Hand-over after the visit to the line builder.

They equip turning shops with automatic loading and want a two-axis truss gantry manipulator: a floor-standing gantry whose carriage runs along an overhead beam and carries a vertical ram. They will take 30 a year, all alike. One stopped gantry stops every machine under it, so guide and drive parts must be changeable on site with beam and ram left in place.

**Work**
- Payload 20 kg, plus their own gripper of about 15 kg.
- The outermost hand-over points, on overhanging conveyor noses, are 7.5 m apart.
- The tool flange must come down to 750 mm above the floor and rise to 2,200 mm.
- 1.5 m/s along, 0.8 m/s up and down, both at 2 m/s².
- Repeatability ±0.05 mm, approached from either side.
- Two shifts, 40,000 hours of guide life, in coolant mist and fine chips.

**Site**
- Two machines, each up to 2.7 m wide and 2.0 m high, stand side by side under the gantry. With the ram up, only the gripper may hang lower than 2.0 m.
- Strip 11 m long and 1.7 m deep; roof at 7 m.
- The slab carries 4.2 t in all and is up to 30 mm out of level. Anchoring is allowed.

**Safety**
- The ram must not fall when power or one brake fails. Each brake alone holds twice the standing load.
- A runaway axis at full speed must be caught mechanically.

**Connections**
- Tool flange to ISO 9409-1-100-6-M8, with air from an 8 mm hose and an eight-pole signal socket beside it.
- 400 V three-phase, 5 kW of installed motor power, air at 6 bar. Their control cabinet stands apart.

Our side is an ordinary machine builder's shop: turning, grinding, sheet metal, welding, large and small milling, sawing and gear cutting, with suppliers for castings, extrusions, mouldings, forgings, heat treatment, coating and standard drive parts.

**Design reasoning**

**What hangs, and what it weighs**

Payload and gripper make 350 N. I estimate the ram at 168 kg and the carriage with its drives at 290 kg, both to be weighed. The lift then holds 168 × 9.81 + 350 = 2,000 N, and the beam carries 4.85 kN. A travel runaway has ½ × 494 kg × (1.5 m/s)² = 556 J, or about 700 J with the turning parts.

**Three columns and a closed beam**

Two columns would leave an 8.2 m span. Three give 4.1 m and leave 3,060 mm between levelling pads for each machine. Four would leave about 1,690 mm, too little.

The beam is a 380 mm square S355 tube with an 8 mm wall, I ≈ 2.7 × 10⁸ mm⁴. At midspan it sags FL³/48EI = 0.12 mm; over 8.2 m it would be eight times that. The ram hangs 475 mm in front of the beam's centre, so the load also twists it. An I-section is weak in torsion. The box, with J ≈ 8 × 372³ mm⁴, turns about 0.07 mrad, or 0.15 mm at the lowered tool flange.

Setting the beam on top of the columns would block a rail on its underside. It therefore hangs in front of them on welded consoles, each with eight M20 screws and two 16 mm dowels. The levelling screws reach 810 mm forward, nearly under the ram's centre at 855 mm. Their M56 threads leave about 45 mm of upward adjustment.

**Guides that live with chips**

Profiled ball rails are compact, but they want a very true seat over 8.7 m, and their carriages are hard to change under load. I choose hardened 42CrMo4 prism rails on the beam's top and bottom, gripped by four vee rollers. The rollers stand 690 mm apart along the beam and 546 mm apart in height. If all the weight acted at the ram, the overturning force would be 4.85 × 0.345 / 0.546 = 3.1 kN, shared by two rollers.

Each 100 mm roller runs on two 30205 taper bearings. Its pin is 1 mm eccentric and closes the play with a spanner. A loose pilot bush draws out, so flange and roller slide off the rail in place. Oiled felts wipe the rails.

The rails and the beam's rack come in 870 mm lengths, exactly 87 rack pitches. The welded beam is straightened and stress relieved. Then its rail seats, rack seat, shoulders and console pads are milled in one setting, so straightness does not depend on the welding.

**Rack drive on both axes**

A 50 mm ball screw 7.5 m long whirls below 250 rpm; with a 50 mm lead it would need 1,800 rpm. A belt puts metres of elastic strand between motor and carriage. A helical rack is equally stiff everywhere.

A 20-tooth, module 3 pinion moves 200 mm a turn, with a pitch radius of 31.8 mm.

- Travel: 2 kW, 6.4 N m motor and 6:1 worm reducer. It turns at 2,700 rpm at full speed. Rated force is 6.4 × 6 × 0.85 / 0.0318 = 1,025 N, three times that at peak. Acceleration needs about 1,400 N for 0.75 s.
- Lift: 3 kW, 9.5 N m motor and 10:1 reducer, at 2,400 rpm. Rated force is 2,540 N against 2,000 N standing; acceleration needs about 3,000 N of the 7,600 N peak.

A 6208 bearing sits just behind each pinion's teeth; its static rating of about 18 kN covers even the lift's 7.6 kN peak, which overhang and tooth angles raise to about 10 kN at the bearing. The housings slide in oblong seats, and a jack screw sets the mesh. Pinions are 16MnCr5, hobbed and case hardened but not ground on the flanks, which leaves 0.15 mm of backlash.

**A ram built round its cable chain**

A chain beside the ram would be exposed to the machines and widen the moving parts. I put its fixed leg in a channel 74 mm wide and 180 mm deep, open to the back, which takes a 44 × 150 mm chain. That leads to a 240 mm square section with webs from the channel's corners to the rails. Such closed cells call for an extrusion, in 6063; 30 rams use about 81 m a year. Its rail and rack seats are milled afterwards. C45 bars inside the profile take the rail and rack screws, because the seat walls are only 8 to 10 mm thick.

**Carriage**

Plate, cheeks and tie are milled from 6061 plate to keep the moving mass down. The plate is 820 × 1,080 × 30 mm. A tie joins the cheeks behind the rollers, so an end-stop blow falls between two supports.

**Holding and catching**

The standing load is 2,000 × 0.0318 = 64 N m at the pinion. The lift motor's brake gives 16 × 10 = 160 N m through the reducer. A separate spring-applied brake gives 150 N m through its own pinion.

Switches slow travel to 250 mm/s from 600 mm before each end; braking needs 547 mm. Behind them stand polyurethane buffers, 80 × 120 mm, on welded steel stops. I estimate the blow at 27 kN. The ram meets two hydraulic absorbers each way, 220 J each, against an estimated 215 J for the pair.

**Cables**

Feeding the travel chain near the beam's middle keeps it to 45 links, 6.1 m. It rolls in a sheet-steel tray 5.4 mm wider inside than the chain, and acetal bars carry its upper run past the fixed end. Power, signals and air enter at the middle foot. Acetal clamps hold the lines at both chain ends. The tool cable and hose run through the lift chain.

**Making 30 a year**

No casting is needed. Columns, consoles and stops are cut and welded steel; the tray and most covers and brackets are laser cut, and bent where needed. Motors, reducers, couplings, bearings, brake, absorbers and chains are bought.

**Assembly and service**

Columns are levelled first, then come beam, rails and racks. The carriage rolls on from the beam's end before the stops are fitted. The ram is lowered between its rollers and propped; then drives, brake, tray and chains follow. Brakes are tested before the prop leaves.

The lift reducer's flange must be drawn 93 mm to pass the end of its shaft. With the cable arm's bolted brace off, it has 123 mm up to the tray; a tray 30 mm further forward would leave it nothing to spare. The ram is propped meanwhile.

**Check against the brief**

- Volume: 30 a year suits these processes; not costed.
- Payload, speeds and acceleration: met by the drive figures, on estimated masses.
- Travel: met, 7,500 mm plus 60 mm before each buffer.
- Flange height: met, 695 to 2,295 mm.
- Repeatability: missed from either side, because of the travel backlash. From one side it is to be tested. Before release the travel pinion must be split and sprung against both flanks of the rack; its spring and the reducer's own play have to be worked out, and the teeth will wear faster.
- Guide life: estimated at 70,000 h, to be tested in coolant mist and chips.
- Machine space: met, 3,060 mm wide; the brake cover is lowest at 2,235 mm.
- Strip and roof: met, about 9.6 m long and 1.52 m deep over moving parts, and 5.3 m high with the ram up. Lowering the ram in takes 6.2 m, so sling and hoist must fit in the 0.8 m left; the hoist is still to be chosen.
- Slab: columns with the consoles 1.9 t, beam with its fittings 1.4 t, moving parts and load 0.5 t make about 3.8 t; to be weighed. Levelling: met, 45 mm.
- Brakes: met on the estimated ram mass, 2.3 and 2.5 times the standing load.
- Runaway: to be tested, once the travel buffer's rating and the stops' strength are worked out for 700 J and 27 kN.
- Tool flange, air, signal and supply: met, with 2 + 3 = 5 kW of motors.
- Service in place: met for rollers, pinions, the beam's rails and racks (length by length, with the carriage run clear) and both reducers, the lift's with 30 mm to spare; to be tested for the ram's middle rails and one-piece rack.

Weak spots remain. Both brakes act on one ram rack, and if it fails the ram falls. A spring-applied clamp on a rod fixed to the ram itself must replace the separate brake before release. It needs 2.5 × 2,000 = 5,000 N, because the rod adds weight and the ram's mass is estimated; room for it on the carriage is still to be found. The model doesn't have these two changes yet: it still shows the unsplit travel pinion and the separate brake. The chain's pushed run may lift if a dirty tray raises friction; the push it can stand must be worked out with its maker and tried in a fouled tray before release. The feet reach 25 mm past the ram's centre plane, so the end conveyors must overhang them.

design.py (build123d, millimetres) builds the pieces and their assembly, and ends with product, the parts list, where each made piece names the folder of its shop programs. Its other words: bodies: what moves as one, the first standing still; joins: how the copies of a body hold; joints: a tree, each at 0 in the pose drawn; stops: copies that meet at the end of a range; loops: pins that close a linkage; couples: gears, screws, belts and cables; cables: drawn only; order: each copy with the way it comes from, and how far; show: about six seconds of the product at work; stands: false if it is held, hung or bolted down; mounted: what a wall, door or bench holds; carries: the load of its use; yearly: how many are made in a year; spec: the ratings, loads, sizes and flows of such a product; drives: what moves each axis; tools: tool points with their payload; tolerances: datums, sizes and fits that matter, by piece. Part 1 of 5:

FILE: design.py
"""Two-axis truss gantry manipulator: three columns, a 9 m box beam, a roller carriage and a vertical ram, both rack driven.

The beam runs along y. The ram hangs on its front (-x), the chain tray lies behind it (+x).
"""
import math
from collections import namedtuple
from functools import cache

from build123d import *


UP, DOWN, BACK, FRONT, FAR, NEAR = (0, 0, 1), (0, 0, -1), (1, 0, 0), (-1, 0, 0), (0, 1, 0), (0, -1, 0)
BOTH = (-1, 1)
PITCH = {3: 0.5, 4: 0.7, 5: 0.8, 6: 1, 8: 1.25, 10: 1.5, 12: 1.75, 16: 1.5, 20: 2.5, 24: 1.5}  # M16 and M24 are the fine threads of bulkhead fittings and shock absorbers
CLEAR = {3: 3.4, 4: 4.5, 5: 5.5, 6: 6.6, 8: 9, 10: 11, 12: 13.5, 20: 22}
WASHERS = {5: (5.3, 10, 1), 12: (13, 24, 2.5)}  # ISO 7089: bore, outside, thickness


def grid(xs, ys):
    return [(x, y) for x in xs for y in ys]


def polar(r, angle):
    return r * math.cos(math.radians(angle)), r * math.sin(math.radians(angle))


def bolt_circle(d, count, first=0):
    return [polar(d / 2, first + 360 * k / count) for k in range(count)]


def row(count, pitch, middle=0):
    return [middle + pitch * (k - (count - 1) / 2) for k in range(count)]


# ---------------------------------------------------------------- sizes: columns
COLUMN_Y = row(3, 4100)
COLUMN, COLUMN_R = 380, 16
COLUMN_WALL = 8
LEVELLERS = grid((-810, 390), (-450, 450))
LEVEL_D, LEVEL_PITCH, LEVEL_BORE, LEVEL_HEX = 56, 4, 22, 46  # hollow M56 x 4 screw over an M20 anchor
LEVEL_Z, LEVEL_L, LEVEL_HEAD = 16, 175, 22
LEVEL_NUT_AF, LEVEL_NUT_H = 85, 28  # ISO 8675
PAD_D, PAD_H = 140, 22
ANCHOR_H = 240
BASE_Z, BASE_T, BASE_X, BASE, BASE_EAR = 58, 31.75, -210, (1240, 940), 55
BASE_OPENING, BASE_EARTHS = (760, 520), grid((-650,), (-30, 30))  # for grouting; earth screws behind the hatch
FOOT_Z, FOOT_T = BASE_Z + BASE_T, 7.94
FOOT_BOTTOM, FOOT_TOP = (-772, 352, 417, 105), (-182, 182, 182, 24)  # inside: front, back, half width, corner cut
HATCH, HATCH_T, HATCH_Y, HATCH_OPENING = (400, 360), 4.76, 235, (320, 280)
HATCH_SCREWS = grid((-180, 180), (-160, 160))
SOCKET_Y, SOCKET_CUT, SOCKET_SCREWS, AIR_INLET = (200, 290), (112, 36), grid((-65, 65), (-16, 16)), (0, 380)  # size 24B housings
COLLAR_Z, COLLAR_T, COLLAR = 1145, 19.05, 394
HEAD_Z, HEAD_T = 2600, 25.4
SHAFT_Z = COLLAR_Z + COLLAR_T
SHAFT_L = HEAD_Z - HEAD_T - SHAFT_Z
HEAD_SCREWS, HEAD_DOWELS, DOWEL_D = grid((-120, -45, 65, 140), (-115, 115)), grid((10,), (-115, 115)), 16
CABLE_WAY, CABLE_WAY_Y = (158, 90), -25  # through column head, console and tray
PRESS = 0.02  # by which the seat of a dowel, a key or a roller's bearing is tight

# ---------------------------------------------------------------- sizes: beam
BEAM, BEAM_R, BEAM_HALF, BEAM_TOP = 380, 24, 4560, 3000  # two lengths, butt welded over the middle column
BEAM_WALL = 8
BEAM_X, BEAM_Z = -(COLUMN + BEAM) / 2, BEAM_TOP - BEAM / 2
BEAM_FRONT = BEAM_X - BEAM / 2
CONSOLE_PAD_T, CONSOLE_T, CONSOLE_H, CONSOLE_BACK, CONSOLE_Y = 19.05, 12.7, 340, 125, 170
RIB_T, RIB_GAP, RIB_OPENING = 9.53, 0.5, 240
CAP, CAP_T, CAP_SCREWS = (366, 376), 3.04, grid((-160, 160), (-135, 135))
RAIL_SEAT, RACK_SEAT = (35, 19.7), (35, 14.7)  # steps in strips that are stitch welded along both edges, milled in one setting on the straightened and stress-relieved beam
SHOULDER, SHOULDER_RELIEF, SHOULDER_FACE = (10, 25), (3, 1), 18  # milled with its seat, this far from the screws; every length of rail or rack is pushed against it
SEGMENT, JOINT_GAP = 870, 0.2  # rails and racks, with ground ends; a rack's joint is set with a toothed gauge
SEGMENTS_Y = row(10, SEGMENT)
RAIL_W, RAIL_H, RAIL_FLANK, RAIL_HOLES = 36, 25, 9, row(5, SEGMENT / 5)
RAIL_X = BEAM_FRONT + 60
RAIL_TIP = BEAM / 2 + RAIL_SEAT[1] + RAIL_H  # from the beam's middle
SUNK_M8 = 9
MODULE, TEETH, TOOTH_PITCH, PRESSURE, BACKLASH = 3, 20, 10, 20, 0.15
HELIX = math.degrees(math.acos(math.pi * MODULE / TOOTH_PITCH))  # 19 deg 31 min 42 s: right-hand rack, left-hand pinion
PINION_R, PINION_W = TEETH * TOOTH_PITCH / math.tau, 32
RACK_W, RACK_H, RACK_SCREW_LINE, RACK_HOLES = 30, 45, 24, row(7, 125)
RACK_Z = 2868  # pitch line

# ---------------------------------------------------------------- sizes: carriage; y counts from the ram's middle
CARRIAGE_Y, TRAVEL, OVERTRAVEL = 1650, 7500, 60  # the working stroke, and what is left beyond each end of it before the buffer
PLATE_W, PLATE_T, PLATE_BOTTOM, PLATE_TOP = 820, 30, 2290, 3370
STAND_OFF = 110  # from the plate to the middle of a roller
PLATE_BACK = RAIL_X - STAND_OFF
PLATE_FRONT = PLATE_BACK - PLATE_T
PLATE_POCKETS = [(-315, 2385, 130, 140), (315, 2385, 130, 140), (0, 2660, 540, 120), (40, 2895, 300, 290), (-280, 2875, 170, 250)]  # y, z, width, height
POCKET_DEPTH, POCKET_R, LEAD_IN = 18, 20, 1
SPARE_HOLES = [(s * y, z) for s in BOTH for y, z in [*grid((255, 305), (2380, 2440)), (370, 2480)]]  # for accessories, closed by blanking screws
LIFTING_EYES = (-300, 300)  # M12 in the plate's top edge
CHEEK_T, CHEEK_H, TONGUE_X, TONGUE_H = 30, 680, -820, 330
CHEEK_OUT = PLATE_W / 2 + CHEEK_T
CHEEK_SCREWS = grid((PLATE_BACK - PLATE_T / 2,), (*row(3, 30, -288), *row(3, 140), *row(3, 30, 288)))
CHEEK_WINDOW, CHEEK_GROOVE, CHEEK_GROOVES, CHEEK_EYE = (-712, 90, 156), (110, 14, 3), grid((-712,), (-100, 100)), (-790, 16)
TIE_Z, TIE_T, TIE_FOOT, TIE_BAR = 3062, 25, 270, (-460, -416)  # joins the cheeks behind the rollers, so that the buffer strikes between two supports
TIE_SCREWS, TIE_END = grid(row(6, 46), (TIE_Z + TIE_T / 2,)), (sum(TIE_BAR) / 2, TIE_Z + TIE_T / 2 - BEAM_Z)
JAW_GAP, RACK_NOTCH = 8, (RACK_Z - BEAM_Z - 9, RACK_Z - BEAM_Z + 57)
SHIELD_GAP, SHIELD_W, SHIELD_T = 4, 20, 3.04
SHIELD_SCREWS = [grid((BEAM_FRONT - 16,), zs) for zs in (row(3, 95, -65), (130, 165))]  # below and above the rack
SUNK_M10, SUNK_M12 = 11, 13
JAW_END, JAW_PAD, JAW_PAD_Z, JAW_PAD_SCREWS = RAIL_X + 95, (80, CHEEK_T, 25), -290, (-24, 24)
CHEEK_COVER, CHEEK_COVER_T, CHEEK_COVERS, CHEEK_COVER_SCREWS = (88, 94), 3.04, grid((-652,), (-285, 285)), [*grid((-33, 33), (-37, 37)), (0, 0)]
ROLLER_D, ROLLER_W, ROLLER_R = 100, 54, 43  # ROLLER_R: where it rolls on the middle of the flanks
ROLLER_LIFT = ROLLER_R - RAIL_FLANK / 2  # from the rail's tip to the roller's axis
ROLLER_BEARING, CONE_W, CUP_W, ROLLER_SEAL = (25, 52, 16.25), 15, 13, (32, 52, 5)  # two 30205 back to back, greased, between lip seals
BEARING_GAP, ECCENTRIC = 10, 1  # the web between the cups
CONE_GAP = BEARING_GAP + 2 * (ROLLER_BEARING[2] - CONE_W)  # each spacer is ground to its own roller, for 0.01 to 0.03 of end play
FLANGE_D, FLANGE_T, FLANGE_BOSS, FLANGE_H, FLANGE_SCREWS = 110, 16, 60, 65, bolt_circle(86, 4, 45)
FLANGE_PILOT, BUSH_ENDS = 50, (-10, 8)  # with its bush drawn out, a flange slides off the rail with its roller
PIN_D, PIN_END, PIN_COLLAR, PIN_FLATS, PIN_WASHER_T = 32, 29, (46, 17), 41, 7  # an open-ended spanner goes in between flange and roller
BEARING_Z = (STAND_OFF - BEARING_GAP / 2 - ROLLER_BEARING[2], STAND_OFF + BEARING_GAP / 2)
STACK_TOP = BEARING_Z[1] + ROLLER_BEARING[2]
WIPER, WIPER_T, WIPER_SCREWS = (84, -13, 26), 14, grid((-34, 34), (15,))  # width, and its ends from the rail's tip
FELT, FELT_T, FELT_R, WIPER_PORT_Y, FITTING_L = (52, -9, 20), 8, 4, 2, 16
LOWER_BLOCK_L, UPPER_BLOCK_L, BLOCK_Y, BLOCK_SCREWS = 48, 84, (-17, 47), (0, 34)
LOWER_BLOCK_Z, LOWER_BLOCK_T, UPPER_BLOCK_Z, UPPER_BLOCK_T, UPPER_BLOCK_ROWS = 2475, 25, 3280, 42, (-12, 12)
RAM_BUFFER, PLUNGER, BUFFER_NOSE, BUFFER_NUT = (24, 100), (10, 30), 3, (30, 8)  # hydraulic; the body's nose is the solid stop behind the plunger's stroke
RAM_BUFFER_AT = (-62, sum(BLOCK_SCREWS) / 2)
CATCH, CATCH_Y, CATCH_REACH, CATCH_SCREWS = (80, 40, 50), 102, 60, grid((-10, 10), (10, 40))  # buffer blocks behind the ram

# ---------------------------------------------------------------- sizes: end stops
BUFFER, BUFFER_STUD, BUFFER_Z, POST_L = (80, 120), (12, 35), 3112, 60
STOP_BAR, STOP_SCREWS, STOP_DOWEL_D = (200, 50, 32), (-65, 16, 80), 12  # the middle screw stands between the horns
HORN_T, HORN_GAP, HORN_TOP, HORN_FRONT = 19.05, 44, 3150, -665
HORN_EYE, HORN_SLOT = (-635, 2935), [(-622, 2990), (-582, 3055)]
STOP_WEB = (HORN_GAP, 85, 12.7)
STOP_Y = TRAVEL / 2 + OVERTRAVEL + CHEEK_OUT + BUFFER[1] + POST_L + HORN_T + HORN_GAP / 2
STOP_BAR_Y, STOP_DOWELS = STOP_Y - STOP_SCREWS[1], row(2, 62, STOP_SCREWS[1])

# ---------------------------------------------------------------- sizes: ram; x and y count from its middle
RAM, RAM_R, RAM_L, RAM_Z = 240, 5, 2715, 1580
LIFT_STROKE, LIFT_OVERTRAVEL = (-860, 740), 20
LIFT_RANGE = [end + s * LIFT_OVERTRAVEL for s, end in zip(BOTH, LIFT_STROKE)]  # where the buffers are touched
RAM_RAIL_X, RAM_RIB, RAM_RIB_W = 95, 5, 36
RAM_X = PLATE_FRONT - STAND_OFF - RAM_RAIL_X
RAIL_GROOVE, RAIL_GROOVE_R = (38, 2), 10  # milled in one setting with the rack's rib; the back wall is the rails' shoulder
RAM_TIP = RAM / 2 - RAIL_GROOVE[1] + RAIL_H
RAM_SIDE, RAM_FACE, RAM_WEB, RAM_LAND, RAIL_LAND = 6, 5, 4, 8, 10  # walls
CHANNEL = (-60, -50, 24)  # floor and sides of the chain's channel, open to the back
RAM_PORTS, PORT_D, PORT_CORNER = grid((-106, 66), (-106, 106)), 8.5, 40
RAM_SEGMENTS = row(3, SEGMENT, 1.5 * SEGMENT)
RAM_RACK_Y, RAM_RACK_L = PINION_R + RACK_SCREW_LINE, len(RAM_SEGMENTS) * SEGMENT
RACK_DOWEL, RACK_DOWELS = (8, 35), (-1275, -435, 435, 1275)  # reamed once the rack is set parallel to the rails
INSERT, INSERT_PLAY = (20, 10, RAM_L - 5), 4  # tapped steel bars in the profile, with side play to lie straight under the milled seats
RAM_CAP_T, TOOL_T, TOOL_EAR = 4.76, 25, 158
TOOL_CIRCLE, TOOL_RECESS, TOOL_PIN = 100, (63, 8), 8  # ISO 9409-1-100-6-M8
TOOL_PORTS = [(-45, -101), (-12, -101)]  # signal socket and air coupling
RAM_STOP, RAM_STOP_EDGE, RAM_STOP_SCREWS, RAM_STOP_SPAN, RAM_STOP_SUNK = (150, 60, 70), 22, (-16, 16), 110, 37
PROP_BLOCK, PROP_Y = (110, 60, 25), 32  # on the front: a prop or sling holds the ram there in service
RAM_STOP_Z = UPPER_BLOCK_Z + UPPER_BLOCK_T + BUFFER_NOSE + PLUNGER[1] - LIFT_RANGE[0] + RAM_STOP[1] / 2
CATCH_Z = RAM_Z + LIFT_RANGE[1] + PLUNGER[1] + BUFFER_NOSE
STRIP, STRIP_X, STRIP_Z, STRIP_SCREWS, DRAW_HOLE = (44, 220, 3.04), -88, 4105, (-95, 95), 18  # covers two holes for drawing in the tool lines
TRAVEL_ROLLERS = grid((-345, 345), [BEAM_Z + s * (RAIL_TIP + ROLLER_LIFT) for s in BOTH])
LIFT_ROLLERS = grid([s * (RAM_TIP + ROLLER_LIFT) for s in BOTH], (2410, 3210))

# ---------------------------------------------------------------- sizes: drives; z counts from the pinion's middle toward the reducer
LIFT_PINION_X = RAM_X + RAM / 2 + RAM_RIB + RACK_W / 2
TRAVEL_PINION_X = PLATE_BACK + 20
TRAVEL_AXIS, LIFT_AXIS, BRAKE_AXIS = (305, RACK_Z - PINION_R), (0, 3230), (0, 2400)
FELT_AXES, FELT_W = [(-150, RACK_Z - PINION_R), (0, 3100)], 26
MOUNT_Z = PLATE_BACK - LIFT_PINION_X
SPACER_T = MOUNT_Z - (TRAVEL_PINION_X - PLATE_FRONT)
NOSE_D, NOSE_Z, NOSE_PLAY, MESH_SLOT = 100, 21, 0.3, 8  # the nose slides into mesh in an oblong seat
MESH_SET = 1.5  # either way, by a jack screw that then keeps the setting
JACK, JACK_GAP, JACK_SCREWS, JACK_SCREW_L = (20, 60, 20), MESH_SLOT + 2, grid((0,), (-20, 20)), 40
PINION_BEARING, SEAT_Z, REAR_SEAT_Z = (40, 80, 18), 28, 101.5  # 6208
SHAFT_CLIP, BORE_CLIP = (37.5, 1.75, 1.85), (83.5, 2.5, 2.65)  # DIN 471 and DIN 472: groove diameter, ring, groove width
LANTERN_D, LANTERN_T, LANTERN_END, LANTERN_PILOT, LANTERN_SCREWS = 180, 18, 245, 110, bolt_circle(150, 4, 45)
HUB_D, KEY_W, KEY_H, KEY_DEPTH = 35, 10, 8, 5  # DIN 6885
REDUCER_Z, REDUCER_W, REDUCER_H, WORM_X, INPUT_Y = 350, 170, 276, 120, 185
DRIVE_KEY, BRAKE_KEY = (288, 56), (143, 32)  # middle, length
LOCK_RINGS, LOCK_Z, LOCK_SEAT, THRUST_CAP = (30, HUB_D, 12.6), 322, 16, (6, 8)  # two pairs of taper rings lock the shaft in the worm wheel, free of play; the cap's skirt and end
COVER_D, COVER_T, COVER_SCREWS = 264, 20, bolt_circle(234, 8)
ADAPTER_D, ADAPTER_H, ADAPTER_T, ADAPTER_BORE, ADAPTER_PILOT, ADAPTER_SCREWS = 136, 140, 16, 104, 70, bolt_circle(88, 4, 45)
MOTOR, MOTOR_CORNERS, MOTOR_PILOT, MOTOR_SCREWS, MOTOR_SHAFT = 155, 200, 130, bolt_circle(165, 4, 45), (24, 50)  # IEC 60072 flange 165
MOTOR_FLANGE, MOTOR_BODY, MOTOR_L = 14, 370, 460
MOTOR_SOCKETS, SOCKET_SIZES, SOCKET_END = grid((98,), (-22, 22)), (23, 17), 300  # M23 for power and M17 for the encoder
COUPLING, COUPLING_HUB, COUPLING_Z, COUPLING_SCREWS, COUPLING_SCREW_X = (66, 93), 31, 28, (11, 82), 22
BRAKE_D, BRAKE_Z, BRAKE_L, BRAKE_SCREWS = 220, 120, 90, bolt_circle(196, 6)
DOME_D, DOME_H, DOME_R, DOME_T, DOME_GAP = 330, 265, 125, 1.9, 0.5
RING_T, RING_SCREWS, DOME_SCREWS, BRAKE_LEAD = 9.53, [polar(138, a) for a in (-30, 90, 210)], (30, 150, 270), polar(136, 55)

# ---------------------------------------------------------------- sizes: tray, chains, switches and service box
TRAY_X, TRAY_Z, TRAY_W, TRAY_H, TRAY_L, TRAY_T = -30, BEAM_TOP + 25, 210, 145, 2800, 2.28  # a guide trough, 5 wider inside than the chain; far enough back for the lift reducer to be drawn off its shaft
TRAYS_Y, TRAY_SUPPORTS, TRAY_SCREWS = row(3, TRAY_L + 1, -450), row(3, 1100), (-50, 50)
TRAY_BRACKET, TRAY_BRACKET_X = (60, 25, 6), (-255, 95)  # channel
GLIDE, GLIDE_RAMP, GLIDE_X, GLIDE_Y, GLIDE_SCREWS = (980, 56, 15), (25, 3), 92, row(4, 983, 1782), (-400, 0, 400)  # carry the upper run on from the fixed end
Chain = namedtuple("Chain", "name pitch height width bends links closing plane loop end")
CHAIN_GAP, CHAIN_SCREWS, LINK_PLAY, DOG = 1, (-40, 40), 0.25, 14
HUMP_R, BACK_R, RUN_SPACING = 304, 1560, 58  # the hump is a rolling loop that stands on the links' stops; the run comes down from it on their back stops
TOW_Y, TOW_RISE = 750, 300  # the moving end is raised, and leads the ram so that the loop keeps its form to the near buffer
FIXED_END_Y = -275


def gliding_loop(reach):
    """Arcs (radius, turn) and straights (length, 0) from the lower run to the moving end, which lies reach behind the loop's middle."""
    both, fall = HUMP_R + BACK_R, 2 * HUMP_R - TOW_RISE
    down, up = [math.acos(1 - (z - RUN_SPACING) / both) for z in (2 * HUMP_R, TOW_RISE)]
    glide = reach - both * (math.sin(down) + math.sin(up))
    if glide < 0:  # the upper run hangs clear of the lower
        swing, tilt = math.asin(math.hypot(fall, reach) / (2 * both)), math.atan2(fall, reach)
        down, up, glide = swing + tilt, swing - tilt, 0
    down, up = math.degrees(down), math.degrees(up)
    return [(HUMP_R, 180 + down), (BACK_R, -down), (glide, 0), (BACK_R, -up), (HUMP_R, up)]


def standing_loop(reach):
    return [(LOOP_R, 180)]


TRAVEL_CHAIN = Chain("travel chain", 135, 56, 200, (-5, 26), 45, 0, Plane((TRAY_X, FIXED_END_Y, TRAY_Z + TRAY_T + 28 + CHAIN_GAP), NEAR, FRONT), gliding_loop, FIXED_END_Y - CARRIAGE_Y - TOW_Y)
LOOP_R, LIFT_CHAIN_X, LIFT_CHAIN_Y, ANCHOR_Z, HANGER_PIN_Z = 184, RAM_X + 20, -10, 3500, 4025  # the loop clears the ram's top over the whole lift
LIFT_CHAIN = Chain("lift chain", 85, 44, 150, (-1, 30), 27, 16, Plane((LIFT_CHAIN_X, CARRIAGE_Y + LIFT_CHAIN_Y, ANCHOR_Z), UP, BACK), standing_loop, HANGER_PIN_Z - ANCHOR_Z)
ANCHOR_T, ANCHOR_SCREWS = 6.35, grid((PLATE_BACK - PLATE_T / 2,), (43, 78))
HANGER_T, HANGER_Z, HANGER_H, HANGER_ARM, HANGER_SIDE, HANGER_SCREWS = 4.76, 3870, 345, 120, 75, grid((-90,), (22, 98))
RAM_INLET, INLET_D = (-20, HANGER_Z + 22), 25
TOW_PLATE = (150, 125, 20)
TOW_Z = TRAVEL_CHAIN.plane.origin.Z + TOW_RISE - TRAVEL_CHAIN.height / 2 - CHAIN_GAP - TOW_PLATE[2]
ARM, ARM_Y, ARM_X, TOW_ARM_END = (40, 120, 3), 365, -210, 60  # tube: width, height, wall
ARM_Z = TOW_Z - ARM[1] / 2
ARM_FOOT, ARM_SCREWS = (80, 190, 9.53), grid((-24, 24), (-80, 80))
BRACE_Y = ARM_Y - ARM[0] / 2 - ARM_FOOT[2]  # the near arm and the cross tube unbolt here, and free the lift reducer
SWITCH_TRACKS, SWITCH_L, SWITCH_GAP, SWITCH_ARM, SWITCH_T, SWITCH_W, SWITCH_SCREWS = (225, 265, 305), 75, 2, 44, 7.94, 50, (45, 68)
TRAVEL_SWITCH_Y, LIFT_SWITCH_Z = -170, 3120
FLAG, FLAG_EDGE, FLAG_SCREWS, FLAG_SLOT = (240, 36, 4.76), 9, grid((-85, 85), (18,)), 20  # from the switch's track; the slots set the trip point
# The middle switch of each axis holds it to creep speed (travel 250, lift 200 mm/s) near both ends; the outer two cut it off past the working stroke.
TRAVEL_SLOW, TRAVEL_LIMIT, LIFT_SLOW, LIFT_LIMIT = 600, 10, 180, 5
TRAVEL_FLAGS = [(PLATE_BACK + SWITCH_TRACKS[track], TRAVEL_SWITCH_Y + s * (TRAVEL / 2 + edge + FLAG[0] / 2))
                for s in BOTH for track, edge in [(1 + s, TRAVEL_LIMIT), *[(1, k * (FLAG[0] + 1) - TRAVEL_SLOW) for k in range(3)]]]
LIFT_FLAGS = [(PLATE_FRONT - SWITCH_TRACKS[track] - RAM_X, LIFT_SWITCH_Z - end - s * (edge + FLAG[0] / 2))
              for s, end in zip(BOTH, LIFT_STROKE) for track, edge in ((1 + s, LIFT_LIMIT), (1, -LIFT_SLOW))]
BOX_W, BOX_D, BOX_H, BOX_T, BOX_LIP, BOX_X, BOX_Z = 210, 148, 330, 1.9, 28, -960, 2610
BOX_SCREWS, HOOD_SCREWS = grid((158,), (95, 305)), grid((17, BOX_W - 17), (50, 280))
BOX_WINDOW, PUMP_AT, PUMP, PUMP_SCREWS = (96, 96), (78, 238), (124, 124, 110), grid((-55, 55), (-55, 55))
OUTLETS = grid((32,), row(4, 36, 100))
BOARD, BOARD_AT, BOARD_SCREWS, STANDOFF_H = (84, 110, 1.6), (108, 100), grid((-36, 36), (-49, 49)), 10
TERMINALS = [*grid((-35,), row(6, 14)), (20, 0), (29, -30), (0, -48)]  # on the board: six switches, trunk, tool, pump
ENTRY, ENTRY_AT = (70, 110), (90, 150)  # cable entry plate
ENTRY_HOLES = [*[(x, y, 5) for x, y in grid((-18, 0), (-30, 0, 30))], (18, -20, 10), (18, 20, 8)]

# ---------------------------------------------------------------- sizes: cable clamps
Clamp = namedtuple("Clamp", "length stand cap lanes screw screws tapped")  # a lane is a cable's place and diameter
CLAMP_T, CLAMP_BITE = 15, 0.2
FEEDERS = {"travel motor": (-68, 14), "lift motor": (-49, 14), "brake": (-21, 8), "earth": (-7, 7), "air": (8, 8), "travel encoder": (23, 9), "lift encoder": (51, 9), "trunk": (68, 10)}
CHAIN_CLAMP = Clamp(164, TRAVEL_CHAIN.height / 2 + CHAIN_GAP, 16, list(FEEDERS.values()), 6, (-35, 35), True)
TOOL_CLAMP = Clamp(48, LIFT_CHAIN.height / 2 + CHAIN_GAP, 13, grid((-5, 5), (8,)), 5, (-17, 17), True)
HARNESS_CLAMP = Clamp(88, 23, 12, [*grid(row(3, 7, -15), (5,)), (4, 8), (20, 10)], 5, (-36, 36), False)
TRAY_CLAMP_Y, TOW_CLAMP_Y, ANCHOR_CLAMP, HANGER_CLAMP_Z = -130, 45, (PLATE_FRONT - 62, PLATE_TOP + 44), HANGER_Z + 66
HARNESS_AT, LEAD_HOLE = [((-100, 3140), 0), ((120, 3140), 180), ((120, 2735), 180), ((246, 3050), 0), ((-40, 2953), -90)], 14  # and the way each lies; their screws are beside the ram's rack
CLAMP_BAR, CLAMP_BAR_LAP, CLAMP_REACH, CLAMP_BAR_Y = (270, 25, 8), 14, 170, 600  # two, welded on the tow boom; lap and reach count from its middle line
OVER_ARM, OVER_BARS = ARM_Z + ARM[1] / 2 + 10, TOW_Z + CLAMP_BAR[2] + CHAIN_CLAMP.stand
PLATE_EARTH, LUG_T, LUG_END, EARTH_WASHER = (290, OVER_ARM), 2, (32, 0, 5), (6.4, 11, 0.7)

# ---------------------------------------------------------------- features that many pieces share
Bore = namedtuple("Bore", "kind d depth at along")  # kind: drill, ream, tap, sink (d is the screw's) or flat (a counterbore)
Fold = namedtuple("Fold", "line t r")  # a bent sheet's middle line, thickness and inside radius


def bores(kind, d, depth, points, z, along=DOWN):
    return [Bore(kind, d, depth, (x, y, z), along) for x, y in points]


def tap_drill(d):
    return round(d - PITCH[d] + 0.01, 1)


def pilot_drill(bore):
    return {"tap": tap_drill, "sink": CLEAR.get, "ream": lambda d: round(d) - (0.2 if d < 13 else 0.5)}.get(bore.kind, float)(bore.d)


def drill_depth(bore):
    return bore.depth + {"tap": 3 * PITCH.get(bore.d, 0), "ream": 2}.get(bore.kind, 0)


def drill(holes):
    """Cuts the holes in the part that is being built."""
    cutters = []
    for h in holes:
        r = pilot_drill(h) / 2
        wall = {"tap": [(h.d / 2, 0), (h.d / 2, h.depth), (r, h.depth)], "sink": [(1.125 * h.d, 0), (r, 1.125 * h.d - r)]}.get("tap" if h.kind == "ream" else h.kind, [(r, 0)])
        tip = drill_depth(h) + (0 if h.kind == "flat" else 0.6 * r)
        half = Face(Wire.make_polygon([(x, 0, z) for x, z in [(0, -1), (wall[0][0], -1), *wall, (r, drill_depth(h)), (0, tip)]]))
        cutters.append(Plane(h.at, z_dir=h.along) * Solid.revolve(half, 360, Axis.Z))
    add(cutters, mode=Mode.SUBTRACT)


def outline(points):
    """A sketch through corners (x, y) or (x, y, radius)."""
    if sum(a[0] * b[1] - a[1] * b[0] for a, b in zip(points, [*points[1:], points[0]])) < 0:
        points = points[::-1]
    with BuildSketch() as s:
        Polygon(*[p[:2] for p in points], align=None)
        for r in sorted({p[2] for p in points if len(p) > 2}):
            fillet([v for v in s.vertices() if any(p[2:] == (r,) and math.dist(p[:2], (v.X, v.Y)) < 1e-4 for p in points)], r)
    return s.sketch


def chamfered(points):
    """A turned half section: a corner (r, z, size) becomes a chamfer."""
    out = []
    for before, p, after in zip([points[-1], *points], points, [*points[1:], points[0]]):
        out += [tuple(p[i] + (q[i] - p[i]) * p[2] / math.dist(p[:2], q[:2]) for i in (0, 1)) for q in (before, after)] if len(p) > 2 else [p]
    return out


def half_section(points):
    return Plane.XZ * outline(chamfered(points))


def ring_section(inner, outer, z0, z1, *edge):
    return [(inner / 2, z0, *edge), (outer / 2, z0, *edge), (outer / 2, z1, *edge), (inner / 2, z1, *edge)]


def bent_section(fold):
    ways = [(Vector(b) - Vector(a)).normalized() for a, b in zip(fold.line, fold.line[1:])]
    sides = {-1: [], 1: []}
    for p, a, b in zip(fold.line, [ways[0], *ways], [*ways, ways[-1]]):
        for side in BOTH:
            q, turn = Vector(p) + Vector(UP).cross(a + b) * (side * fold.t / 2 / (1 + a.dot(b))), a.cross(b).Z
            sides[side].append((q.X, q.Y, fold.r + fold.t * (side * turn < 0)) if abs(turn) > 1e-6 else (q.X, q.Y))
    return outline(sides[-1] + sides[1][::-1])


def slot_between(a, b, width):
    with BuildSketch() as s, Locations(((a[0] + b[0]) / 2, (a[1] + b[1]) / 2)):
        SlotCenterToCenter(math.dist(a, b), width, rotation=math.degrees(math.atan2(b[1] - a[1], b[0] - a[0])))
    return s.sketch


def tube_section(w, h, wall, r):
    with BuildSketch() as s:
        RectangleRounded(w, h, r)
        RectangleRounded(w - 2 * wall, h - 2 * wall, r - wall, mode=Mode.SUBTRACT)
    return s.sketch


def rail_notch(gap, depth, *radius):
    """The rail's outline from right to left with a gap round it, its tip at the origin."""
    land, side = RAIL_W / 2 - RAIL_FLANK + gap * math.tan(math.pi / 8), RAIL_W / 2 + gap
    half = [(side, depth), (side, gap + land - side, *radius), (land, gap, *radius)] if depth < gap + land - side - 1 else [(land + gap - depth, depth), (land, gap)]
    return half + [(-p[0], *p[1:]) for p in half[::-1]]


ON_FLOOR = (Align.CENTER, Align.CENTER, Align.MIN)


# ---------------------------------------------------------------- columns
BASE_BORES = bores("tap", 6, 14, BASE_EARTHS, BASE_T)


def make_base_plate():
    with BuildPart() as p:
        with BuildSketch() as s:
            with Locations((BASE_X, 0)):
                Rectangle(*BASE)
            with Locations(*LEVELLERS):
                Circle(BASE_EAR)
            fillet([v for e in s.edges().filter_by(GeomType.LINE) for v in e.vertices()], 60)
            with Locations((BASE_X, 0)):
                RectangleRounded(*BASE_OPENING, 80, mode=Mode.SUBTRACT)
            with Locations(*LEVELLERS):
                Circle(LEVEL_D / 2 + 2, mode=Mode.SUBTRACT)
        extrude(amount=BASE_T)
        drill(BASE_BORES)
    return p.part


def foot_facet(k):
    """Plane and outline of a facet of the foot: 0 front, 1 front corner, 2 near side, 3 back corner, 4 back. The plates meet at their inner edges."""
    def corners(front, back, half, cut, z):
        return [Vector(x, y, z) for x, y in ((front, half - cut), (front, cut - half), (front + cut, -half), (back - cut, -half), (back, cut - half), (back, half - cut))][k:k + 2]

    (a, b), (d, c) = corners(*FOOT_BOTTOM, FOOT_Z), corners(*FOOT_TOP, COLLAR_Z)
    plane = Plane((a + b) / 2, b - a, (b - a).cross(d - a))
    share = 1 - FOOT_T * plane.z_dir.Z / (COLLAR_Z - FOOT_Z)
    return plane, [tuple(plane.to_local_coords(q))[:2] for q in (a, b, b + (c - b) * share, a + (d - a) * share)]


def foot_plate(k):
    with BuildPart() as p:
        extrude(outline(foot_facet(k)[1]), FOOT_T)
    return p.part


FOOT_FRONT_BORES = bores("tap", 6, FOOT_T + 2, [(x, y + HATCH_Y) for x, y in HATCH_SCREWS], FOOT_T)


def make_foot_front():
    with BuildPart() as p:
        add(foot_plate(0))
        with BuildSketch(), Locations((0, HATCH_Y)):
            RectangleRounded(*HATCH_OPENING, 30)
        extrude(amount=FOOT_T, mode=Mode.SUBTRACT)
        drill(FOOT_FRONT_BORES)
    return p.part


def make_foot_front_corner():
    return foot_plate(1)


def make_foot_side():
    return foot_plate(2)


def make_foot_back_corner():
    return foot_plate(3)


def make_foot_back():
    return foot_plate(4)


SOCKET_PANEL_BORES = bores("tap", 4, FOOT_T + 2, [(x, y + s) for s in SOCKET_Y for x, y in SOCKET_SCREWS], FOOT_T) + bores("tap", 16, FOOT_T + 3, [AIR_INLET], FOOT_T)


def make_foot_socket_panel():
    with BuildPart() as p:
        add(foot_plate(4))
        with BuildSketch(), Locations(*grid((0,), SOCKET_Y)):
            RectangleRounded(*SOCKET_CUT, 4)
        extrude(amount=FOOT_T, mode=Mode.SUBTRACT)
        drill(SOCKET_PANEL_BORES)
    return p.part


HATCH_BORES = bores("sink", 6, HATCH_T + 1, HATCH_SCREWS, HATCH_T)


def make_hatch_cover():
    with BuildPart() as p:
        with BuildSketch():
            RectangleRounded(*HATCH, 12)
        extrude(amount=HATCH_T)
        drill(HATCH_BORES)
    return p.part


def make_column_collar():
    with BuildPart() as p:
        with BuildSketch():
            RectangleRounded(COLLAR, COLLAR, COLUMN_R + 7)
            RectangleRounded(COLUMN - 70, COLUMN - 70, 40, mode=Mode.SUBTRACT)
        extrude(amount=COLLAR_T)
    return p.part


def make_column_shaft():
    with BuildPart() as p:
        extrude(tube_section(COLUMN, COLUMN, COLUMN_WALL, COLUMN_R), SHAFT_L)
    return p.part


def head_outline():
    with BuildSketch() as s:
        RectangleRounded(COLUMN, COLLAR, COLUMN_R)
        with Locations((TRAY_X, 0)):
            RectangleRounded(*CABLE_WAY, 20, mode=Mode.SUBTRACT)
    return s.sketch


HEAD_BORES = bores("tap", 20, HEAD_T + 5, HEAD_SCREWS, HEAD_T) + bores("ream", DOWEL_D - PRESS, HEAD_T + 1, HEAD_DOWELS, HEAD_T)
CONSOLE_BORES = bores("drill", CLEAR[20], CONSOLE_PAD_T + 1, HEAD_SCREWS, CONSOLE_PAD_T) + bores("ream", DOWEL_D, CONSOLE_PAD_T + 1, HEAD_DOWELS, CONSOLE_PAD_T)


def make_head_plate():
    with BuildPart() as p:
        extrude(head_outline(), HEAD_T)
        drill(HEAD_BORES)
    return p.part


PAD_SECTION = [(LEVEL_BORE / 2, 0), (PAD_D / 2, 0, 1), (PAD_D / 2, PAD_H, 4), (25, PAD_H, 1), (25, LEVEL_Z), (LEVEL_BORE / 2, LEVEL_Z)]
LEVEL_THREAD = (10, LEVEL_L - LEVEL_HEAD - 3)
LEVEL_SECTION = [(LEVEL_BORE / 2, 0), (24.5, 0, 1), (24.5, LEVEL_THREAD[0]), (LEVEL_D / 2, LEVEL_THREAD[0], 3), (LEVEL_D / 2, LEVEL_THREAD[1], 2.5), (25, LEVEL_THREAD[1]), (25, LEVEL_L, 1.5), (LEVEL_BORE / 2, LEVEL_L)]


def make_levelling_pad():
    with BuildPart() as p:
        revolve(half_section(PAD_SECTION), Axis.Z)
    return p.part


def level_hexagon():
    return outline(bolt_circle(LEVEL_HEX / math.cos(math.pi / 6), 6))


def make_levelling_screw():
    with BuildPart() as p:
        revolve(half_section(LEVEL_SECTION), Axis.Z)
        with BuildSketch(Plane.XY.offset(LEVEL_L)):
            Circle(LEVEL_D)
            add(level_hexagon(), mode=Mode.SUBTRACT)
        extrude(amount=-LEVEL_HEAD, mode=Mode.SUBTRACT)
    return p.part


# ---------------------------------------------------------------- beam
def make_console_pad():
    with BuildPart() as p:
        extrude(head_outline(), CONSOLE_PAD_T)
        drill(CONSOLE_BORES)
    return p.part


def make_console_face():
    with BuildPart() as p:
        with BuildSketch():
            RectangleRounded(COLUMN, CONSOLE_H + 12, 6, align=(Align.CENTER, Align.MIN))
        extrude(amount=CONSOLE_T)
    return p.part


def make_console_side():
    front, heel = CONSOLE_T - COLUMN / 2, COLUMN / 2 - 5
    with BuildPart() as p:
        extrude(outline([(front, 0), (heel, 0), (heel, 12), (CONSOLE_BACK, 90, 60), (CONSOLE_BACK, CONSOLE_H, 30), (front, CONSOLE_H)]), CONSOLE_T)
    return p.part


def beam_bores(side):
    return bores("tap", 5, BEAM_WALL + 2, [(x - BEAM_X + across, y + along) for x, y in TRAVEL_FLAGS if y * side > 0 for along, across in FLAG_SCREWS], BEAM / 2)


def beam_tube(side):
    with BuildPart() as p:
        extrude(Plane.XZ * tube_section(BEAM, BEAM, BEAM_WALL, BEAM_R), BEAM_HALF, dir=(0, side, 0))
        drill(beam_bores(side))
    return p.part


def make_near_beam_tube():
    return beam_tube(-1)


def make_far_beam_tube():
    return beam_tube(1)


def make_beam_rib():
    size = BEAM - 2 * (BEAM_WALL + RIB_GAP)
    with BuildPart() as p:
        with BuildSketch():
            RectangleRounded(size, size, BEAM_R - 4)
            RectangleRounded(RIB_OPENING, RIB_OPENING, 60, mode=Mode.SUBTRACT)
        extrude(amount=RIB_T)
    return p.part


END_FRAME_BORES = bores("tap", 6, RIB_T + 2, CAP_SCREWS, RIB_T)


def make_beam_end_frame():
    with BuildPart() as p:
        add(make_beam_rib())
        drill(END_FRAME_BORES)
    return p.part


def cover_plate(size, t, r, points, screw):
    with BuildPart() as p:
        with BuildSketch():
            RectangleRounded(*size, r)
            with Locations(*points):
                Circle(CLEAR[screw] / 2, mode=Mode.SUBTRACT)
        extrude(amount=t)
    return p.part


def make_beam_end_cap():
    return cover_plate(CAP, CAP_T, 20, CAP_SCREWS, 6)


def seat_bores(size, holes, dowels=()):
    """They run out into the beam's wall, which is left plain."""
    cuts = ([("tap", 8, y + h) for y in SEGMENTS_Y if y > 0 for h in holes] + [("tap", 12, STOP_BAR_Y + s) for s in STOP_SCREWS]
            + [("ream", STOP_DOWEL_D - PRESS, STOP_BAR_Y + s) for s in dowels])
    return [Bore(kind, d, size[1] + 4, (side * y, 0, size[1]), DOWN) for side in BOTH for kind, d, y in cuts]


RAIL_SEAT_BORES, RACK_SEAT_BORES = seat_bores(RAIL_SEAT, RAIL_HOLES, STOP_DOWELS), seat_bores(RACK_SEAT, RACK_HOLES)


def drilled_bar(size, holes):
    with BuildPart() as p:
        Box(*size, align=ON_FLOOR)
        drill(holes)
    return p.part


SHOULDER_L = len(SEGMENTS_Y) * SEGMENT


def seat_strip(size, holes):
    """Its screws lie on the x axis; its shoulder ends with the rails and racks, short of the end stops."""
    width, height = size
    with BuildPart() as p:
        with Locations((0, SHOULDER_FACE - width, 0)):
            Box(2 * BEAM_HALF, width + SHOULDER[0], height, align=(Align.CENTER, Align.MIN, Align.MIN))
        with Locations((0, SHOULDER_FACE, 0)):
            Box(SHOULDER_L, *SHOULDER, align=(Align.CENTER, Align.MIN, Align.MIN))
        with Locations((0, SHOULDER_FACE, height)):
            Box(2 * BEAM_HALF, *SHOULDER_RELIEF, align=(Align.CENTER, Align.MAX, Align.MAX), mode=Mode.SUBTRACT)
        drill(holes)
    return p.part


def make_rail_seat():
    return seat_strip(RAIL_SEAT, RAIL_SEAT_BORES)


def make_rack_seat():
    return seat_strip(RACK_SEAT, RACK_SEAT_BORES)


RAIL_BORES = bores("drill", CLEAR[8], RAIL_H, grid(RAIL_HOLES, (0,)), 0) + bores("flat", 14, SUNK_M8, grid(RAIL_HOLES, (0,)), 0)


def make_prism_rail():
    with BuildPart() as p:
        extrude(Plane.YZ * outline(rail_notch(0, -RAIL_H)), (SEGMENT - JOINT_GAP) / 2, both=True)
        drill(RAIL_BORES)
    return p.part


RACK_SCREWS, RAM_RACK_SCREWS = [grid([s + h for s in row(count, SEGMENT) for h in RACK_HOLES], (-RACK_SCREW_LINE,)) for count in (1, len(RAM_SEGMENTS))]
BEAM_RACK_BORES = bores("drill", CLEAR[8], RACK_W, RACK_SCREWS, RACK_W / 2) + bores("flat", 15, SUNK_M8, RACK_SCREWS, RACK_W / 2)
RAM_RACK_BORES = bores("sink", 8, RACK_W + 1, RAM_RACK_SCREWS, RACK_W / 2) + bores("ream", RACK_DOWEL[0], RACK_W + 1, grid(RACK_DOWELS, (-RACK_SCREW_LINE,)), RACK_W / 2)


def rack(length, holes):
    """Its pitch line is the x axis, and its teeth point to +y."""
    slope, half = math.tan(math.radians(PRESSURE)), math.pi * MODULE / 4
    gap = outline([(s * (half + y * slope), y) for s, y in ((-1, -1.25 * MODULE), (1, -1.25 * MODULE), (1, MODULE + 0.5), (-1, MODULE + 0.5))])
    with BuildPart() as cutter:
        extrude(Rot(0, -HELIX, 0) * gap, RACK_W, both=True)
    with BuildPart() as p:
        with Locations((0, MODULE - RACK_H / 2, 0)):
            Box(length - JOINT_GAP, RACK_H, RACK_W)
        with GridLocations(TOOTH_PITCH, 0, length // TOOTH_PITCH + 1, 1):
            add(cutter.part, mode=Mode.SUBTRACT)
        drill(holes)
    return p.part


def make_beam_rack():
    return rack(SEGMENT, BEAM_RACK_BORES)


def make_ram_rack():
    return rack(RAM_RACK_L, RAM_RACK_BORES)


STOP_BAR_BORES = bores("drill", CLEAR[12], STOP_BAR[2] + 1, grid(STOP_SCREWS, (0,)), STOP_BAR[2])
STOP_DOWEL_BORES = bores("drill", STOP_DOWEL_D, 26, grid(STOP_DOWELS, (0,)), 0, UP)  # reamed H7 to the floor


def make_stop_bar():
    return drilled_bar(STOP_BAR, STOP_BAR_BORES)


def make_stop_shoe():
    return drilled_bar(STOP_BAR, STOP_BAR_BORES + STOP_DOWEL_BORES)


HORN_BORES = bores("tap", 12, HORN_T + 4, [(RAIL_X, BUFFER_Z - BEAM_Z)], HORN_T) + bores("drill", 20, HORN_T + 1, [(HORN_EYE[0], HORN_EYE[1] - BEAM_Z)], HORN_T)


def make_stop_horn():
    """Arches from the bar on the rack seat over the beam's edge to the shoe on the rail seat."""
    face, ledge = BEAM_FRONT - RACK_SEAT[1] - STOP_BAR[2], RACK_Z + RACK_SCREW_LINE + STOP_BAR[1] / 2 - BEAM_Z
    shoe, top = BEAM / 2 + RAIL_SEAT[1] + STOP_BAR[2], HORN_TOP - BEAM_Z
    relief = [(face, ledge - 6), (face - 5, ledge - 1, 3), (face + 1, ledge + 5, 3), (face + 6, ledge)]
    with BuildPart() as p:
        extrude(outline([(face, ledge - 42), *relief, (BEAM_FRONT - 22, ledge), (BEAM_FRONT - 22, BEAM / 2 - 15, 40), (RAIL_X - 25, shoe), (RAIL_X + 40, shoe, 8), (RAIL_X + 40, top, 25),
                         (RAIL_X - 45, top, 40), (HORN_FRONT, BEAM / 2 - 20, 200), (HORN_FRONT, ledge - 42, 20)]), HORN_T)
        extrude(Pos(0, -BEAM_Z) * slot_between(*HORN_SLOT, 24), HORN_T, mode=Mode.SUBTRACT)
        drill(HORN_BORES)
    return p.part


def make_stop_web():
    with BuildPart() as p:
        Box(*STOP_WEB, align=ON_FLOOR)
    return p.part


POST_SECTION = [(0, 0), (BUFFER[0] / 2, 0, 1), (BUFFER[0] / 2, POST_L, 1), (0, POST_L)]
POST_BORES = bores("tap", BUFFER_STUD[0], BUFFER_STUD[1] + 3, [(0, 0)], POST_L), bores("tap", BUFFER_STUD[0], 20, [(0, 0)], 0, UP)


def make_buffer_post():
    return drilled(POST_SECTION, *POST_BORES)


def make_switch_flag():
    with BuildPart() as p:
        with BuildSketch():
            with Locations((0, FLAG[1] / 2 - FLAG_EDGE)):
                RectangleRounded(*FLAG[:2], 2)
            with Locations(*FLAG_SCREWS):
                SlotCenterToCenter(FLAG_SLOT, CLEAR[5], mode=Mode.SUBTRACT)
        extrude(amount=FLAG[2])
    return p.part


# ---------------------------------------------------------------- chain tray
TRAY_BRACKET_BORES = bores("tap", 6, TRAY_BRACKET[2] + 2, grid(TRAY_SCREWS, (0,)), 0, UP)


def make_tray_bracket():
    w, h, wall = TRAY_BRACKET
    with BuildPart() as p:
        with BuildSketch(Plane.YZ.offset(TRAY_BRACKET_X[0])):
            Rectangle(w, h, align=(Align.CENTER, Align.MIN))
            with Locations((0, wall)):
                Rectangle(w - 2 * wall, h, align=(Align.CENTER, Align.MIN), mode=Mode.SUBTRACT)
        extrude(amount=TRAY_BRACKET_X[1] - TRAY_BRACKET_X[0])
        drill(TRAY_BRACKET_BORES)
    return p.part


TRAY_FOLD = Fold([(s * (TRAY_W - TRAY_T) / 2, y) for s, y in ((-1, TRAY_H), (-1, TRAY_T / 2), (1, TRAY_T / 2), (1, TRAY_H))], TRAY_T, 3)


def tray_bores(k):
    """For the glide bars; they lie close to the walls, and are drilled after bending."""
    along = [g + s - TRAYS_Y[k] for g in GLIDE_Y for s in GLIDE_SCREWS]
    return [Bore("drill", 7, TRAY_T + 1, (s * GLIDE_X, 0, z), FAR) for s in BOTH for z in along if abs(z) < TRAY_L / 2]


def tray(k, anchor=()):
    """It runs along z; its slotted back wall is on the -x side."""
    screws = grid(TRAY_SCREWS, TRAY_SUPPORTS) + list(anchor)
    with BuildPart() as p:
        extrude(bent_section(TRAY_FOLD), TRAY_L / 2, both=True)
        with BuildSketch(Plane.XZ), Locations(*screws):
            Circle(3.5)
        extrude(amount=-TRAY_T, mode=Mode.SUBTRACT)
        with BuildSketch(Plane.YZ), Locations(*grid((TRAY_H / 2,), row(20, 140))):
            SlotOverall(40, 14, rotation=90)
        extrude(amount=-TRAY_W, mode=Mode.SUBTRACT)
        drill(tray_bores(k))
    return p.part


def make_chain_tray():
    return tray(2)


TRAY_ANCHOR = grid(CHAIN_SCREWS, (FIXED_END_Y + TRAVEL_CHAIN.pitch / 2 - TRAYS_Y[1],)) + grid(CHAIN_CLAMP.screws, (TRAY_CLAMP_Y - TRAYS_Y[1],))


def make_feed_tray():
    with BuildPart() as p:
        add(tray(1, TRAY_ANCHOR))
        with BuildSketch(Plane.XZ), Locations((0, CABLE_WAY_Y - TRAYS_Y[1])):
            RectangleRounded(*CABLE_WAY, 12)
        extrude(amount=-TRAY_T, mode=Mode.SUBTRACT)
    return p.part


GLIDE_BORES = [Bore("tap", 6, 16, (x, 0, GLIDE[2] / 2), FAR) for x in GLIDE_SCREWS]


def make_glide_bar():
    (length, height, t), (ramp, drop) = GLIDE, GLIDE_RAMP
    half = [(length / 2, 0), (length / 2, height - drop), (length / 2 - ramp, height)]
    with BuildPart() as p:
        extrude(outline(half + [(-x, y) for x, y in half[::-1]]), t)
        drill(GLIDE_BORES)
    return p.part


# ---------------------------------------------------------------- carriage
def about(centres, pattern):
    return [(a + x, b + y) for a, b in centres for x, y in pattern]


def along_harness(offsets):
    """Points on the plate, for each harness clamp."""
    return [about([at], [polar(s, way) for s in offsets]) for at, way in HARNESS_AT]


DRIVE_SEATS = [(TRAVEL_AXIS, -90), (LIFT_AXIS, 180), (BRAKE_AXIS, 180)]  # and the way out of mesh

BLOCK_POINTS = (grid([s * (RAM_TIP + y) for s in BOTH for y in BLOCK_SCREWS], [LOWER_BLOCK_Z + LOWER_BLOCK_T / 2] + [UPPER_BLOCK_Z + UPPER_BLOCK_T / 2 + z for z in UPPER_BLOCK_ROWS])
                + about(grid((-CATCH_Y, CATCH_Y), (CATCH_Z,)), CATCH_SCREWS))
JACK_SEATS = [Pos(*at, -PLATE_T * front) * Rot(0, 0, way) * Pos(d / 2 + JACK_GAP + JACK[0] / 2, 0) * Rot(180 * front, 0, 0)
              for (at, way), d, front in zip(DRIVE_SEATS, (LANTERN_D, LANTERN_D, BRAKE_D), (True, False, False))]
SWITCH_REACH = FLAG[2] + SWITCH_GAP + SWITCH_ARM
SWITCH_POINTS = [(TRAVEL_SWITCH_Y, BEAM_TOP + SWITCH_REACH + s) for s in SWITCH_SCREWS] + [(RAM / 2 + SWITCH_REACH + s, LIFT_SWITCH_Z) for s in SWITCH_SCREWS]
ARM_POINTS = about(grid((-ARM_Y, ARM_Y), (ARM_Z,)), ARM_SCREWS)
PLATE_COUNTERBORES = bores("flat", 15, SUNK_M8, BLOCK_POINTS, 0)
PLATE_BORES = (bores("tap", 10, PLATE_T + 3, about(TRAVEL_ROLLERS + LIFT_ROLLERS, FLANGE_SCREWS) + FELT_AXES, 0)
               + bores("tap", 12, PLATE_T + 4, about([at for at, _ in DRIVE_SEATS], LANTERN_SCREWS), 0)
               + bores("tap", 8, PLATE_T + 3, ARM_POINTS, 0)
               + bores("tap", 8, 15, SPARE_HOLES, -PLATE_T, UP)
               + [Bore("tap", 8, 18, tuple((q * Pos(*s)).position), tuple(-q.z_axis.direction)) for q in JACK_SEATS for s in JACK_SCREWS]
               + bores("drill", CLEAR[12], PLATE_T + 1, TIE_SCREWS, 0)
               + [Bore("tap", 12, 26, (y, PLATE_TOP, -PLATE_T / 2), (0, -1, 0)) for y in LIFTING_EYES]
               + bores("tap", 6, 14, about([BRAKE_AXIS], RING_SCREWS) + SWITCH_POINTS[:2] + [PLATE_EARTH], 0)
               + bores("tap", 5, 14, sum(along_harness(HARNESS_CLAMP.screws), []), -PLATE_T, UP)
               + bores("tap", 6, 14, SWITCH_POINTS[2:], -PLATE_T, UP)
               + bores("drill", CLEAR[8], PLATE_T + 1, BLOCK_POINTS, 0)
               + bores("drill", LEAD_HOLE, PLATE_T + 1, about([BRAKE_AXIS], [BRAKE_LEAD]), 0)
               + [Bore("tap", 12, 26, (s * PLATE_W / 2, BEAM_Z + z, x - PLATE_BACK), (-s, 0, 0)) for s in BOTH for x, z in CHEEK_SCREWS]
               + [Bore("tap", 8, 18, (y, PLATE_TOP, x - PLATE_BACK), (0, -1, 0)) for x, y in ANCHOR_SCREWS])


def plate_outline():
    """Seen from behind."""
    with BuildSketch() as s:
        with Locations((0, (PLATE_BOTTOM + PLATE_TOP) / 2)):
            RectangleRounded(PLATE_W, PLATE_TOP - PLATE_BOTTOM, 8)
        with Locations(*TRAVEL_ROLLERS, *LIFT_ROLLERS):
            Circle(FLANGE_PILOT / 2, mode=Mode.SUBTRACT)
        for at, way in DRIVE_SEATS:
            with Locations(*about([at], [polar((MESH_SLOT - MESH_SET) / 2, way)])):
                SlotCenterToCenter(MESH_SLOT + MESH_SET + 1, NOSE_D + NOSE_PLAY, rotation=way, mode=Mode.SUBTRACT)
    return s.sketch


def plate_pockets():
    with BuildSketch() as s:
        for y, z, w, h in PLATE_POCKETS:
            with Locations((y, z)):
                RectangleRounded(w, h, POCKET_R)
    return s.sketch


def make_carriage_plate():
    with BuildPart() as p:
        extrude(plate_outline(), -PLATE_T)
        chamfer([e for face in p.faces().filter_by(Plane.XY) for wire in face.inner_wires() for e in wire.edges()], LEAD_IN)
        extrude(plate_pockets(), -POCKET_DEPTH, mode=Mode.SUBTRACT)
        drill(PLATE_COUNTERBORES)
        drill(PLATE_BORES)
    return p.part


def cheek_outline():
    """A jaw round the beam's face and both rails, with a tongue toward the front."""
    top, face, lip, root = CHEEK_H / 2, BEAM_FRONT - JAW_GAP, BEAM / 2 + JAW_GAP, PLATE_BACK + 5
    half = [(face, lip, 24), (RAIL_X - 32, lip), (RAIL_X - 32, RAIL_TIP - 14, 8), (RAIL_X - 13, RAIL_TIP + 5, 8), (RAIL_X + 13, RAIL_TIP + 5, 8), (RAIL_X + 30, RAIL_TIP - 12, 8), (RAIL_X + 30, lip),
            (JAW_END, lip, 8), (JAW_END, top, 8), (root - 90, top, 8), (root - 90, top - 110, 8), (root, top - 110, 8), (root, top - 132, 8), (TONGUE_X + 100, TONGUE_H / 2, 150), (TONGUE_X, TONGUE_H / 2, 8)]
    low, high = RACK_NOTCH
    with BuildSketch() as s:
        add(outline([(face, low), (PLATE_BACK - 2, low, 8), (PLATE_BACK - 2, high, 8), (face, high), *half, *[(q[0], -q[1], *q[2:]) for q in half[::-1]]]))
        with Locations((CHEEK_WINDOW[0], 0)):
            RectangleRounded(*CHEEK_WINDOW[1:], 8, mode=Mode.SUBTRACT)
    return s.sketch


def cheek_grooves():
    with BuildSketch() as s, Locations(*CHEEK_GROOVES):
        SlotOverall(*CHEEK_GROOVE[:2])
    return s.sketch


def cheek_bores(side):
    """The near cheek (-1) has its outer face on top, and carries the service box."""
    face, large = (CHEEK_T, DOWN) if side < 0 else (0, UP), [*CHEEK_SCREWS, TIE_END]
    small = about(CHEEK_COVERS, CHEEK_COVER_SCREWS) + [(RAIL_X + x, s * (RAIL_TIP + y)) for s in BOTH for x, y in WIPER_SCREWS] + sum(SHIELD_SCREWS, [])
    box = bores("tap", 8, CHEEK_T + 3, about([(BOX_X, BOX_Z - BEAM_Z)], BOX_SCREWS), 0, UP) if side < 0 else []
    pad = [Bore("tap", 6, 18, (JAW_END, JAW_PAD_Z + z, CHEEK_T / 2), FRONT) for z in JAW_PAD_SCREWS]
    eye = bores("drill", CHEEK_EYE[1], CHEEK_T + 1, [(CHEEK_EYE[0], 0)], *face)
    return bores("flat", 20, SUNK_M12, large, *face), bores("drill", CLEAR[12], CHEEK_T + 1, large, *face) + bores("tap", 5, 13, small, *face) + box + pad + eye


def cheek(side):
    with BuildPart() as p:
        extrude(cheek_outline(), CHEEK_T)
        extrude(Pos(0, 0, CHEEK_T * (side < 0)) * cheek_grooves(), side * CHEEK_GROOVE[2], mode=Mode.SUBTRACT)
        for holes in cheek_bores(side):
            drill(holes)
    return p.part


def make_near_cheek():
    return cheek(-1)


def make_far_cheek():
    return cheek(1)


TIE_BORES = ([Bore("tap", 12, 26, (PLATE_BACK, y, TIE_T / 2), BACK) for y, _ in TIE_SCREWS]
             + [Bore("tap", 12, 26, (TIE_END[0], s * PLATE_W / 2, TIE_T / 2), (0, -s, 0)) for s in BOTH])


def tie_outline():
    half = [(PLATE_BACK, TIE_FOOT / 2), (TIE_BAR[0], TIE_FOOT / 2, 20), (TIE_BAR[0], PLATE_W / 2), (TIE_BAR[1], PLATE_W / 2)]
    return outline(half + [(q[0], -q[1], *q[2:]) for q in half[::-1]])


def make_cheek_tie():
    with BuildPart() as p:
        extrude(tie_outline(), TIE_T)
        drill(TIE_BORES)
    return p.part


def jaw_shield(k):
    """Narrows the gap between cheek and beam, from the rack down (0) or up (1) round the beam's edge."""
    s, start, end = BOTH[k], RACK_NOTCH[k], RAIL_X - 32
    inner, outer = [[(BEAM_FRONT - gap, start), (BEAM_FRONT - gap, s * (BEAM / 2 + gap), BEAM_R + gap), (end, s * (BEAM / 2 + gap))] for gap in (SHIELD_GAP, SHIELD_GAP + SHIELD_W)]
    with BuildPart() as p:
        with BuildSketch():
            add(outline(inner + outer[::-1]))
            with Locations(*SHIELD_SCREWS[k]):
                Circle(CLEAR[5] / 2, mode=Mode.SUBTRACT)
        extrude(amount=SHIELD_T)
    return p.part


def make_lower_jaw_shield():
    return jaw_shield(0)


def make_upper_jaw_shield():
    return jaw_shield(1)


def make_cheek_cover():
    return cover_plate(CHEEK_COVER, CHEEK_COVER_T, 5, CHEEK_COVER_SCREWS, 5)


JAW_PAD_BORES = bores("sink", 6, JAW_PAD[2] + 1, grid(JAW_PAD_SCREWS, (0,)), JAW_PAD[2])


def make_jaw_pad():
    return drilled_bar(JAW_PAD, JAW_PAD_BORES)


FLANGE_SECTION = [(CLEAR[12] / 2, BUSH_ENDS[1]), (FLANGE_PILOT / 2, BUSH_ENDS[1]), (FLANGE_PILOT / 2, 0, 0.5), (FLANGE_D / 2, 0, 0.5), (FLANGE_D / 2, FLANGE_T, 1), (FLANGE_BOSS / 2, FLANGE_T, 2),
                  (FLANGE_BOSS / 2, FLANGE_H, 1), (PIN_D / 2, FLANGE_H, 1), (PIN_D / 2, PIN_END - 4), (CLEAR[12] / 2, PIN_END - 4)]
FLANGE_BORES = bores("drill", CLEAR[10], FLANGE_T + 1, FLANGE_SCREWS, 0, UP)


def make_roller_flange():
    with BuildPart() as p:
        revolve(half_section(FLANGE_SECTION), Axis.Z)
        drill(FLANGE_BORES)
    return p.part


BUSH_SECTION = [(CLEAR[12] / 2, BUSH_ENDS[0]), *[(FLANGE_PILOT / 2 - 0.03, z, 1) for z in BUSH_ENDS], (CLEAR[12] / 2, BUSH_ENDS[1])]
BUSH_BORES = bores("tap", 6, 10, bolt_circle(34, 2), BUSH_ENDS[0], UP)  # for drawing it out


def make_flange_bush():
    return drilled(BUSH_SECTION, BUSH_BORES)


PIN_NECK, PIN_TOP = FLANGE_H + PIN_COLLAR[1], STACK_TOP - 0.5
PIN_JOURNAL = [(0, PIN_END), (PIN_D / 2 - 0.02, PIN_END, 1), (PIN_D / 2 - 0.02, FLANGE_H), (PIN_COLLAR[0] / 2, FLANGE_H, 0.5), (PIN_COLLAR[0] / 2, PIN_NECK), (0, PIN_NECK)]
